# Hand-operated vent valve for KF25 vacuum ports

**Who needs it and why**
- Laboratories and small coating shops must let room air back into a chamber after pumping. Many loosen a flange clamp instead, which is abrupt and dirties the seal.
- We want a manual vacuum release valve that stays on the port.

**Use**
- Vents a 20 litre chamber in 15 to 60 s when fully open.
- Starts gently, and holds any setting unattended.
- Works with bare fingers: 1 N m if turned, 30 N if pushed or pulled. A strong hand (5 N m or 150 N) must do no harm.
- 1,000 openings per seal. The user changes the seal with the valve still on its port.

**Must fit**
- ISO 2861 KF25: flange 40 mm across, rim 3 mm, back sloped 15°, centring recess 26.2 mm across and 2.5 mm deep.
- The user's own clamp, centring ring and flange O-ring.
- Clamp room: behind the flange's sloped back, nothing wider than 25 mm until 15 mm from the sealing face. Air must not enter under the clamp.

**Limits**
- Height when shut: 45 mm from the sealing face.
- Mass: 200 g, because it often hangs on light pipework.

**Vacuum and surroundings**
- Chamber pressure down to 1.3e-6 mbar, with 1 bar outside. No overpressure.
- Helium leak below 1e-8 mbar l/s when shut.
- Indoors, −20 to 40 °C, never baked, wiped with isopropanol.
- No plating or paint facing the vacuum, and no loose grease or metal dust carried in by the air.

**Business**
- 3,000 a year.
- Cost, assembled and leak-tested: 20 euros at most.

---

## What the brief turns into

- **Flow.** Choked room air passes at about 0.2 l/s per mm² of opening. With a discharge factor of 0.6, a 20 litre chamber needs roughly 4 to 14 mm² to fill in 60 to 15 s.
- **Force.** Atmosphere on a seal about 8.6 mm across gives 58 mm² × 0.1 N/mm² = 6 N. The hand is the real load: 5 N m on a screw makes more than a kilonewton.
- **Cleanliness.** Anything that rubs metal on metal belongs on the air side of the seal and out of the air stream.

## Letting air in gently

**1. A screw sets the opening.** A spring-loaded pull plug is quicker, but someone must hold it open, and it has no steady part-open setting. A quarter-turn ball valve stays put but opens too much in the first few degrees. An M20 × 1 thread moves 1 mm a turn. Its lead angle is about 1°, far below the friction angle, so it holds any setting.

**2. The seal sits deep in the neck, on a plunger carried by the cap.** The simpler layout has two metal pieces, with an O-ring under the cap closing the neck's top. There the incoming air sweeps past the greased thread and carries its film and wear dust into the chamber. A plunger costs one more turned piece, but lets air enter through the neck's side, below the thread, and go straight down to the seat.

**3. One 3.2 mm side hole limits the flow.** Its area is 8.0 mm², so it passes 0.6 × 8.0 × 0.2 = 1.0 l/s while choked and fills 20 litres in about 26 s, since the flow slows once the chamber passes half an atmosphere. A 5 mm hole, with passages behind it to match, would take about 11 s, which is too fast. The hole spans 17.0 to 20.2 mm above the sealing face, clear of the clamp, and the shut cap ends at 21 mm. At three turns open the other passages are larger: 31 mm² round the ring and 19.6 mm² in the 5 mm lower bore.

## Squeezing the ring, whoever turns the cap

**4. A metal stop ends the travel.** Without one, a 5 N m twist would put over 1 kN on a ring that needs about 100 N (an estimate). So the cap's ceiling lands on the neck's top. With friction at 0.15, the push is 5,000 N mm / (0.16 + 1.68 + 1.18 mm) = 1.66 kN, where the terms are thread lead, thread friction and stop friction. The stop is a ring 12.6 to 18.4 mm across, 141 mm², so it carries 12 MPa. The same push jams the cap, which then takes 4.5 N m to open, too much for bare fingers.

**5. The seat is a 45° cone.** The plunger has a parallel cone 1.9 mm away when shut, which squeezes a 2.5 mm cord by 24%. Seat to stop and cone to shoulder are each held to ±0.05 mm. On the slope that 0.1 mm becomes 0.07 mm of squeeze, so a nominal cord stays between 21 and 27%. The price is rubbing: the ring turns with the cap for 0.85 turn under squeeze, or 0.85 × π × 8.6 = 23 mm. A flat seat would give about 15 mm.

**6. A lip holds the ring.** The groove is 5.2 mm across and stretches a 5 mm ring by 4%. A square-backed lip 0.7 mm high pulls the ring off its seat and keeps the inrush from taking it.

**7. The plunger stays clear of the body over the three working turns.** Its 11.5 mm head runs in a 12 mm bore with 0.25 mm of clearance a side, and screens the stop from the air stream. The lip has 0.3 mm a side in the 7.2 mm throat.

## A cap for fingers, within 200 g

**8. The cap is 28 mm across with a diamond knurl 0.3 mm deep.** A 35 mm cap would grip better but adds 346 mm² × 19 mm × 0.0079 g/mm³ = 52 g, taking the valve from 155 to 207 g. Closing takes about 0.4 N m, half of it in the thread and half at the ring.

**9. The plunger is pressed into the cap.** In one piece, the internal thread would have to be cut in a slot under 4 mm wide beside the plunger. An 8 mm spigot, 0.02 mm oversize, goes in up to a shoulder. Stop loads pass from thread to ceiling and miss this joint. It carries the ring's push and friction, and the vacuum's pull of about 6 N.

## Materials and making at 3,000 a year

All three metal pieces are stainless steel 304, bare and passivated. Aluminium is cheaper to cut, but its sealing face and thread mark too easily. The cost limit rules out a bellows and a welded neck. Three bar-turned pieces and one stock ring need no castings, moulds or welds.

- **Body:** turned from bar. Seat, stop and thread are cut in one chucking, because their spacing sets the squeeze. The thread ends in a relief 2.5 mm wide, chamfer included. The flange face and recess are turned in soft jaws, and the side hole is drilled on the mill.
- **Cap:** turned from bar and knurled while still solid. The thread has a 2 mm relief at its blind end. The socket is flat-bottomed.
- **Plunger:** turned from bar, with the groove open to a radial tool. The spigot is turned in a collet, and a small flat is milled on it to let the socket's air out.
- **Bought:** FKM O-ring, 5 × 2.5 mm. The valve is never baked, so rubber serves.

## Putting it together

1. Wash the metal pieces. Wipe a film of PFPE on the cap's thread, ceiling and socket.
2. Press the plunger into the cap with a sleeve that passes over the stem and bears under the head.
3. Wipe the ring with a trace of PFPE and stretch it over the nose.
4. Screw the cap down to its stop.
5. Leak-test with helium, open, shut and test again.

## Check against the brief

| Target | Verdict |
|---|---|
| KF25 sizes | Met: 40, 3, 15°, 26.2 × 2.5 mm |
| Clamp room | Met: neck 20 mm, where 25 mm is allowed; air hole starts at 17.0 mm, past the clamp's 15 mm |
| Height 45 mm shut | Met: 40 mm |
| Mass 200 g | Met: 155 g |
| 20 litres in 15 to 60 s | About 26 s by calculation; to be tested |
| Gentle start, holds its setting | Self-locking thread, 1 mm a turn; the flow rises from nothing to full within about 0.4 turn, so feel to be tested |
| Works at 1 N m | About 0.4 N m to close, estimated; to be tested. Missed after a hard twist: a cap shut at 5 N m needs about 1.66 kN × (1.68 + 1.18 − 0.16 mm) = 4.5 N m to open |
| Survives 5 N m | 12 MPa on the stop while lubricated, or 17 MPa if the film brings friction down to 0.10; to be tested |
| 1.3e-6 mbar, helium leak | To be tested |
| 1 bar outside | Met: the flange web is 2.35 mm at the recess's edge; even as a flat plate of that thickness out to the rim, 1.24 × 0.1 × 20² / 2.35² = 9 MPa, against a yield of about 200 MPa |
| −20 to 40 °C, isopropanol wiping | Met by 304 and FKM, except that FKM stiffens towards −20 °C: sealing there is to be tested |
| No coatings, grease or dust | Met for plating and paint: there is none. Thread and stop lie outside the main air stream, and only the ring's wiped film faces the vacuum when shut; a little air leaks past the thread when open, so carried grease and dust are to be tested |
| 1,000 openings per seal | To be tested |
| Seal change on the port | Met: cap, plunger and ring unscrew together |
| 20 euros | Not costed; served by three turned pieces, a stock ring and no weld |

Trade-offs, some still open:

- The ring is the wear part, because it slides as it seals.
- Dry 304 galls from about 14 MPa, within the stop's 12 to 17 MPa, so the PFPE must be renewed at each seal change. Whether one film lasts 1,000 openings must be shown before release; if it doesn't, the cap needs an alloy that resists galling against 304.
- Nothing stops the cap in opening. It comes off after about ten turns, which service needs but a careless user may not expect. It needs a stop that service can release, unless the buyer allows a cap that comes off; the buyer must say which.
- The passage round the ring is large in area but only 0.9 mm wide, so coarse grit can lodge there and hold the ring off its seat. The model has no screen over the side hole; the buyer must say whether the rooms call for one.

Open points, not yet in the model that follows:

- The stop must take a hard twist without clamping the thread. This holds up release, because until then one strong hand can shut the valve too tight for the next user. Two lugs that meet sideways would take the twist without the push, but the cap lifts only 1 mm a turn, so they can overlap by about 0.7 mm before they strike a turn early. On the present stop's ring that puts 5,000 N mm / 7.75 mm = 645 N on 0.7 × 2.9 mm, or 318 MPa, and annealed 304 yields at about 200 MPa. Still to be worked out are a larger radius or a coarser thread for the lugs, and how closely they can be timed to the thread, since their angle would then set the ring's squeeze.

design.py (build123d, millimetres) builds the pieces and their assembly, and ends with product, the parts list, where each made piece names the folder of its shop programs. Its other words: bodies: what moves as one, the first standing still; joins: how the copies of a body hold; joints: a tree, each at 0 in the pose drawn; stops: copies that meet at the end of a range; order: each copy with the way it comes from, and how far; show: about six seconds of the product at work; stands: false if it is held, hung or bolted down; mounted: what a wall, door or bench holds; comes_out: pulls right out; part_of: the larger machine; yearly: how many are made in a year; spec: the ratings, loads, sizes and flows of such a product.

FILE: design.py
"""KF25 manual vacuum release valve: a knurled screw cap presses an O-ring on a seat below a side hole."""
from math import radians, sqrt, tan

from build123d import *


STEEL = "stainless steel 304"
HEIGHT = 40  # valve shut
EDGE = 0.3  # edge break
FINE_EDGE = 0.2  # small edge breaks and inside corners

# Flange: ISO 2861 KF25, for a centring ring and a hinged clamp
FLANGE_D, RIM_H, BACK_ANGLE = 40, 3, 15
RECESS_D, RECESS_H = 26.2, 2.5  # ISO 2861 centring recess

# Neck
NECK_D, ROOT_R, SHOULDER_Z = 20, 0.8, 18.7
ROOT_Z = RIM_H + (FLANGE_D - NECK_D) / 2 * tan(radians(BACK_ANGLE))
VENT_D, VENT_Z, VENT_TURN = 3.2, 18.6, 17  # air inlet, and its bearing from the front
THREAD_D, PITCH = 20, 1  # ISO 261 M20 x 1
RELIEF_D, RELIEF_W, RELIEF_R = 18.4, 2.5, 0.4  # thread relief
THREAD_LEAD = (THREAD_D - RELIEF_D) / 2  # chamfer at both ends of the thread
BODY_H = 32  # the neck's top is the closing stop, in the dead end above the inlet
INLET = Vector(0, EDGE - RELIEF_D / 2, VENT_Z).rotate(Axis.Z, VENT_TURN)  # just inside the inlet's mouth

# Seal and seat
RING_D, CORD = 5, 2.5  # FKM O-ring
GLAND_GAP = 1.9  # between the seat and the plunger's cone, both at 45 degrees: 24% squeeze
LOWER_BORE_D, UPPER_BORE_D = 5, 12
THROAT_D, THROAT_H, DRILL_POINT = 7.2, 2, 140  # takes the plunger's lip
SEAT_Z = 11.5  # lower end of the conical seat
SEAT_TOP_Z = SEAT_Z + (UPPER_BORE_D - THROAT_D) / 2
THROAT_TIP_Z = SEAT_Z - THROAT_H - THROAT_D / 2 / tan(radians(DRILL_POINT / 2))

# Cap
CAP_D, CAP_H, CAP_BEVEL = 28, 19, 0.6
CAP_BLEND = 0.8  # radius from the top into its bevel
KNURL_STARTS, KNURL_LEAD = 50, 125  # rolled grooves of each hand, which leave flat-topped diamonds
KNURL_DEPTH, KNURL_VEE = 0.3, 120  # the groove in a plane through the axis
CAP_Z = HEIGHT - CAP_H
CAVITY_H = BODY_H - CAP_Z  # the ceiling lands on the neck's top
CAP_RELIEF_D, CAP_RELIEF_W = 20.4, 2
SOCKET_D, SOCKET_H = 8, 6.5  # takes the plunger's spigot

# Plunger; heights count from the tip of its nose
NOSE_Z = 10  # the tip above the flange's face, valve shut
NOSE_D, NOSE_LEAD = 5.7, 0.8  # lead-in for the ring
LIP_D, LIP_H = 6.6, 1.3  # square-backed lip that keeps the ring on the nose
GROOVE_D = 5.2  # stretches the ring by 4%
CONE_H = SEAT_Z - NOSE_Z + GLAND_GAP * sqrt(2) - (THROAT_D - GROOVE_D) / 2  # foot of the cone behind the ring
RING_H = CONE_H - CORD / 2 * (sqrt(2) - 1)  # the ring lies in the corner of groove and cone
STEM_D, STEM_H = 8.5, 11  # the air passes round the stem
CONE_TOP_H = CONE_H + (STEM_D - GROOVE_D) / 2
HEAD_D = 11.5  # screens the stop from the air stream; the press bears on its underside
PLUNGER_L = BODY_H - NOSE_Z  # to the shoulder on the cap's ceiling
SPIGOT_D, SPIGOT_L = SOCKET_D + 0.02, 6.2  # press fit H7/s6
SPIGOT_PILOT_D, SPIGOT_PILOT_L = SOCKET_D - 0.04, 1  # starts the spigot in its socket
FLAT_DEPTH, FLAT_PAST = 0.3, 0.5  # flat that vents the socket, and runs on past the shoulder

OPEN_TURNS = 3  # wide open; the ring lifts within one turn, and from one and a quarter the inlet limits the flow
OFF_TURNS = CAVITY_H / PITCH  # the cap clears the neck; its thread lets go a turn earlier


def half_section(*corners):
    """Points of a half section, closed along the axis, from (diameter, z) corners."""
    points = [(0, corners[0][1]), *((d / 2, z) for d, z in corners), (0, corners[-1][1])]
    return list(dict.fromkeys(points))


def rims(piece, *corners):
    """The circular edges at (diameter, z) corners."""
    circles = piece.edges().filter_by(GeomType.CIRCLE)
    return [e for e in circles for d, z in corners if abs(e.radius - d / 2) + abs(e.arc_center.Z - z) < 1e-4]


def make_body():
    """Flange, neck and seat in one piece; z = 0 is the flange's sealing face."""
    thread_z = SHOULDER_Z + RELIEF_W
    with BuildPart() as body:
        with BuildSketch(Plane.XZ):  # flange, neck, relief and threaded end
            Polygon(half_section(
                (FLANGE_D, 0), (FLANGE_D, RIM_H), (NECK_D, ROOT_Z), (NECK_D, SHOULDER_Z),
                (RELIEF_D, SHOULDER_Z), (RELIEF_D, thread_z - THREAD_LEAD),
                (THREAD_D, thread_z), (THREAD_D, BODY_H)), align=None)
        revolve(axis=Axis.Z)
        with BuildSketch(Plane.XZ):  # throat, conical seat and upper bore
            Polygon(half_section(
                (0, THROAT_TIP_Z), (THROAT_D, SEAT_Z - THROAT_H), (THROAT_D, SEAT_Z),
                (UPPER_BORE_D, SEAT_TOP_Z), (UPPER_BORE_D, BODY_H)), align=None)
        revolve(axis=Axis.Z, mode=Mode.SUBTRACT)
        with BuildSketch():  # centring recess
            Circle(RECESS_D / 2)
        extrude(amount=RECESS_H, mode=Mode.SUBTRACT)
        Hole(LOWER_BORE_D / 2)
        fillet(rims(body, (NECK_D, ROOT_Z)), ROOT_R)
        fillet(rims(body, (FLANGE_D, 0), (FLANGE_D, RIM_H), (THROAT_D, SEAT_Z)), EDGE)
        fillet(rims(body, (RELIEF_D, SHOULDER_Z)), RELIEF_R)
        chamfer(rims(body, (THREAD_D, BODY_H)), THREAD_LEAD)
        chamfer(rims(body, (NECK_D, SHOULDER_Z)), FINE_EDGE)
        chamfer(rims(body, (UPPER_BORE_D, BODY_H), (RECESS_D, 0), (LOWER_BORE_D, RECESS_H)), EDGE)
        with Locations(Plane.XZ.offset(NECK_D / 2) * Pos(0, VENT_Z)):  # air inlet through one wall
            Hole(VENT_D / 2, NECK_D / 2)
    return body.part


def make_cap():
    """Knurled screw cap; z = 0 is its open end."""
    root_r, vee_h = CAP_D / 2 - KNURL_DEPTH, KNURL_DEPTH + 0.1
    vee_w = 2 * vee_h * tan(radians(KNURL_VEE / 2))
    with BuildPart() as cap:
        with BuildSketch():
            Circle(CAP_D / 2)
        extrude(amount=CAP_H)
        chamfer(rims(cap, (CAP_D, 0), (CAP_D, CAP_H)), CAP_BEVEL)
        fillet(rims(cap, (CAP_D - 2 * CAP_BEVEL, CAP_H)), CAP_BLEND)
        with BuildSketch(Plane.XZ):  # thread, relief and socket
            Polygon(half_section(
                (THREAD_D + 2 * EDGE, 0), (THREAD_D, EDGE), (THREAD_D, CAVITY_H - CAP_RELIEF_W),
                (CAP_RELIEF_D, CAVITY_H - CAP_RELIEF_W), (CAP_RELIEF_D, CAVITY_H),
                (SOCKET_D + 2 * EDGE, CAVITY_H), (SOCKET_D, CAVITY_H + EDGE),
                (SOCKET_D, CAVITY_H + SOCKET_H)), align=None)
        revolve(axis=Axis.Z, mode=Mode.SUBTRACT)
        for left in (False, True):  # diamond knurl
            with BuildLine():
                Helix(KNURL_LEAD, CAP_H, CAP_D / 2, lefthand=left)
            with BuildSketch(Plane.XZ):
                Polygon((root_r, 0), (root_r + vee_h, -vee_w / 2), (root_r + vee_h, vee_w / 2), align=None)
            groove = sweep(is_frenet=True, mode=Mode.PRIVATE)
            with PolarLocations(0, KNURL_STARTS):
                add(groove, mode=Mode.SUBTRACT)
    return cap.part


def make_plunger():
    """Carries the O-ring between its lip and its cone, clear of the body; z = 0 is the tip of its nose."""
    top = PLUNGER_L + SPIGOT_L
    pilot = top - SPIGOT_PILOT_L
    with BuildPart() as plunger:
        with BuildSketch(Plane.XZ):  # nose, groove, cone, stem, head and spigot
            Polygon(half_section(
                (NOSE_D, 0), (LIP_D, NOSE_LEAD), (LIP_D, LIP_H), (GROOVE_D, LIP_H), (GROOVE_D, CONE_H),
                (STEM_D, CONE_TOP_H), (STEM_D, STEM_H), (HEAD_D, STEM_H), (HEAD_D, PLUNGER_L),
                (SPIGOT_D, PLUNGER_L), (SPIGOT_D, pilot - FINE_EDGE),
                (SPIGOT_PILOT_D, pilot), (SPIGOT_PILOT_D, top)), align=None)
        revolve(axis=Axis.Z)
        fillet(rims(plunger, (LIP_D, LIP_H), (STEM_D, CONE_TOP_H), (STEM_D, STEM_H), (SPIGOT_D, PLUNGER_L)), FINE_EDGE)
        chamfer(rims(plunger, (HEAD_D, STEM_H), (HEAD_D, PLUNGER_L), (SPIGOT_PILOT_D, top)), FINE_EDGE)
        with Locations((0, SOCKET_D / 2 - FLAT_DEPTH, PLUNGER_L - FLAT_PAST)):  # vent flat
            Box(HEAD_D, HEAD_D, SPIGOT_L + FLAT_PAST, align=(Align.CENTER, Align.MIN, Align.MIN), mode=Mode.SUBTRACT)
    return plunger.part


def make_o_ring():
    """Seat seal, held by its own stretch in the groove behind the plunger's lip."""
    with BuildPart() as ring:
        Torus((GROOVE_D + CORD) / 2, CORD / 2)  # round, though the shut valve flattens it
    return ring.part


if __name__ == "__main__":
    assembly = Compound(children=[
        Location((0, 0, 0), (0, 0, VENT_TURN)) * make_body(),  # Body-1
        Location((0, 0, CAP_Z)) * make_cap(),  # Cap-1
        Location((0, 0, NOSE_Z)) * make_plunger(),  # Plunger-1
        Location((0, 0, NOSE_Z + RING_H)) * make_o_ring(),  # O-ring-1
    ])

product = {
    "name": "KF25 manual vacuum release valve",
    "yearly": 3000,
    "pieces": {
        "Body": {"folder": "body", "material": STEEL, "finish": "polished stainless steel",
                 "threads": [{"male": True, "d": THREAD_D, "pitch": PITCH,
                              "from": [0, 0, BODY_H], "to": [0, 0, SHOULDER_Z + RELIEF_W]}]},
        "Cap": {"folder": "cap", "material": STEEL, "finish": "polished stainless steel",
                "threads": [{"male": False, "d": THREAD_D, "pitch": PITCH,
                             "from": [0, 0, 0], "to": [0, 0, CAVITY_H - CAP_RELIEF_W]}]},
        "Plunger": {"folder": "plunger", "material": STEEL, "finish": "stainless steel"},
        "O-ring": {"bought": f"ORING {RING_D}x{CORD}", "material": "rubber FKM", "finish": "black rubber"},
    },
    "bodies": {"body": ["Body-1"], "cap": ["Cap-1", "Plunger-1", "O-ring-1"]},
    "joins": [["Plunger-1", "Cap-1", "press"]],
    # The thread locks itself. Thread and stop lie outside the air stream, and run on the cap's film of PFPE.
    "joints": [{"name": "vent", "type": "screw", "on": "body", "moves": "cap", "at": [0, 0, CAP_Z],
                "axis": [0, 0, 1], "pitch": PITCH, "range": [0, 360 * OFF_TURNS], "comes_out": True}],
    "stops": [{"joint": "vent", "at": 0, "between": ["Cap-1", "Body-1"]}],
    "order": [
        {"put": ["Body-1"]},
        {"group": "knob", "steps": [
            {"put": ["Cap-1"]},
            {"put": ["Plunger-1"], "from": [0, 0, -1], "travel": 20},  # by a sleeve over the stem, guided in the cap
            {"put": ["O-ring-1"], "from": [0, 0, -1], "travel": 6}]},  # wiped with PFPE, so that it slips on the seat
        {"put": ["@knob"], "from": [0, 0, 1], "travel": 25},  # the last ten millimetres are screwed
    ],
    "show": [{"move": {"vent": 360 * OPEN_TURNS}, "seconds": 2},
             {"move": {"vent": 720 * OPEN_TURNS}, "seconds": 1.5},
             {"move": {"vent": 0}, "seconds": 3}],
    "stands": False, "mounted": ["Body-1"],  # clamped to a KF25 port
    "part_of": "vacuum chamber",
    "spec": {
        "size": [FLANGE_D, FLANGE_D, HEIGHT], "grams": 155,
        "mates": [["Body-1", "KF25 flange", [0, 0, 0], [0, 0, -1]]],
        "vacuum": ["Body-1", "Plunger-1", "O-ring-1"], "wetted": ["Body-1", "Plunger-1", "O-ring-1"],
        "meets": ["air"], "mbar": 1.3e-6, "bar": 1, "range_c": [-20, 40],
        "loads": [{"joint": "vent", "newton_metres": 5},  # a hand's full twist; under 1 N m shuts it
                  {"in": "Body-1", "bar": 1}],  # the atmosphere presses from outside; no overpressure
        "flows": [{"of": "air", "bar": 1, "in": list(INLET), "out": [0, 0, RECESS_H + 1],
                   "open": {"vent": 360 * OPEN_TURNS}, "shut": {"vent": 0}, "bore": 3}],
    },
}
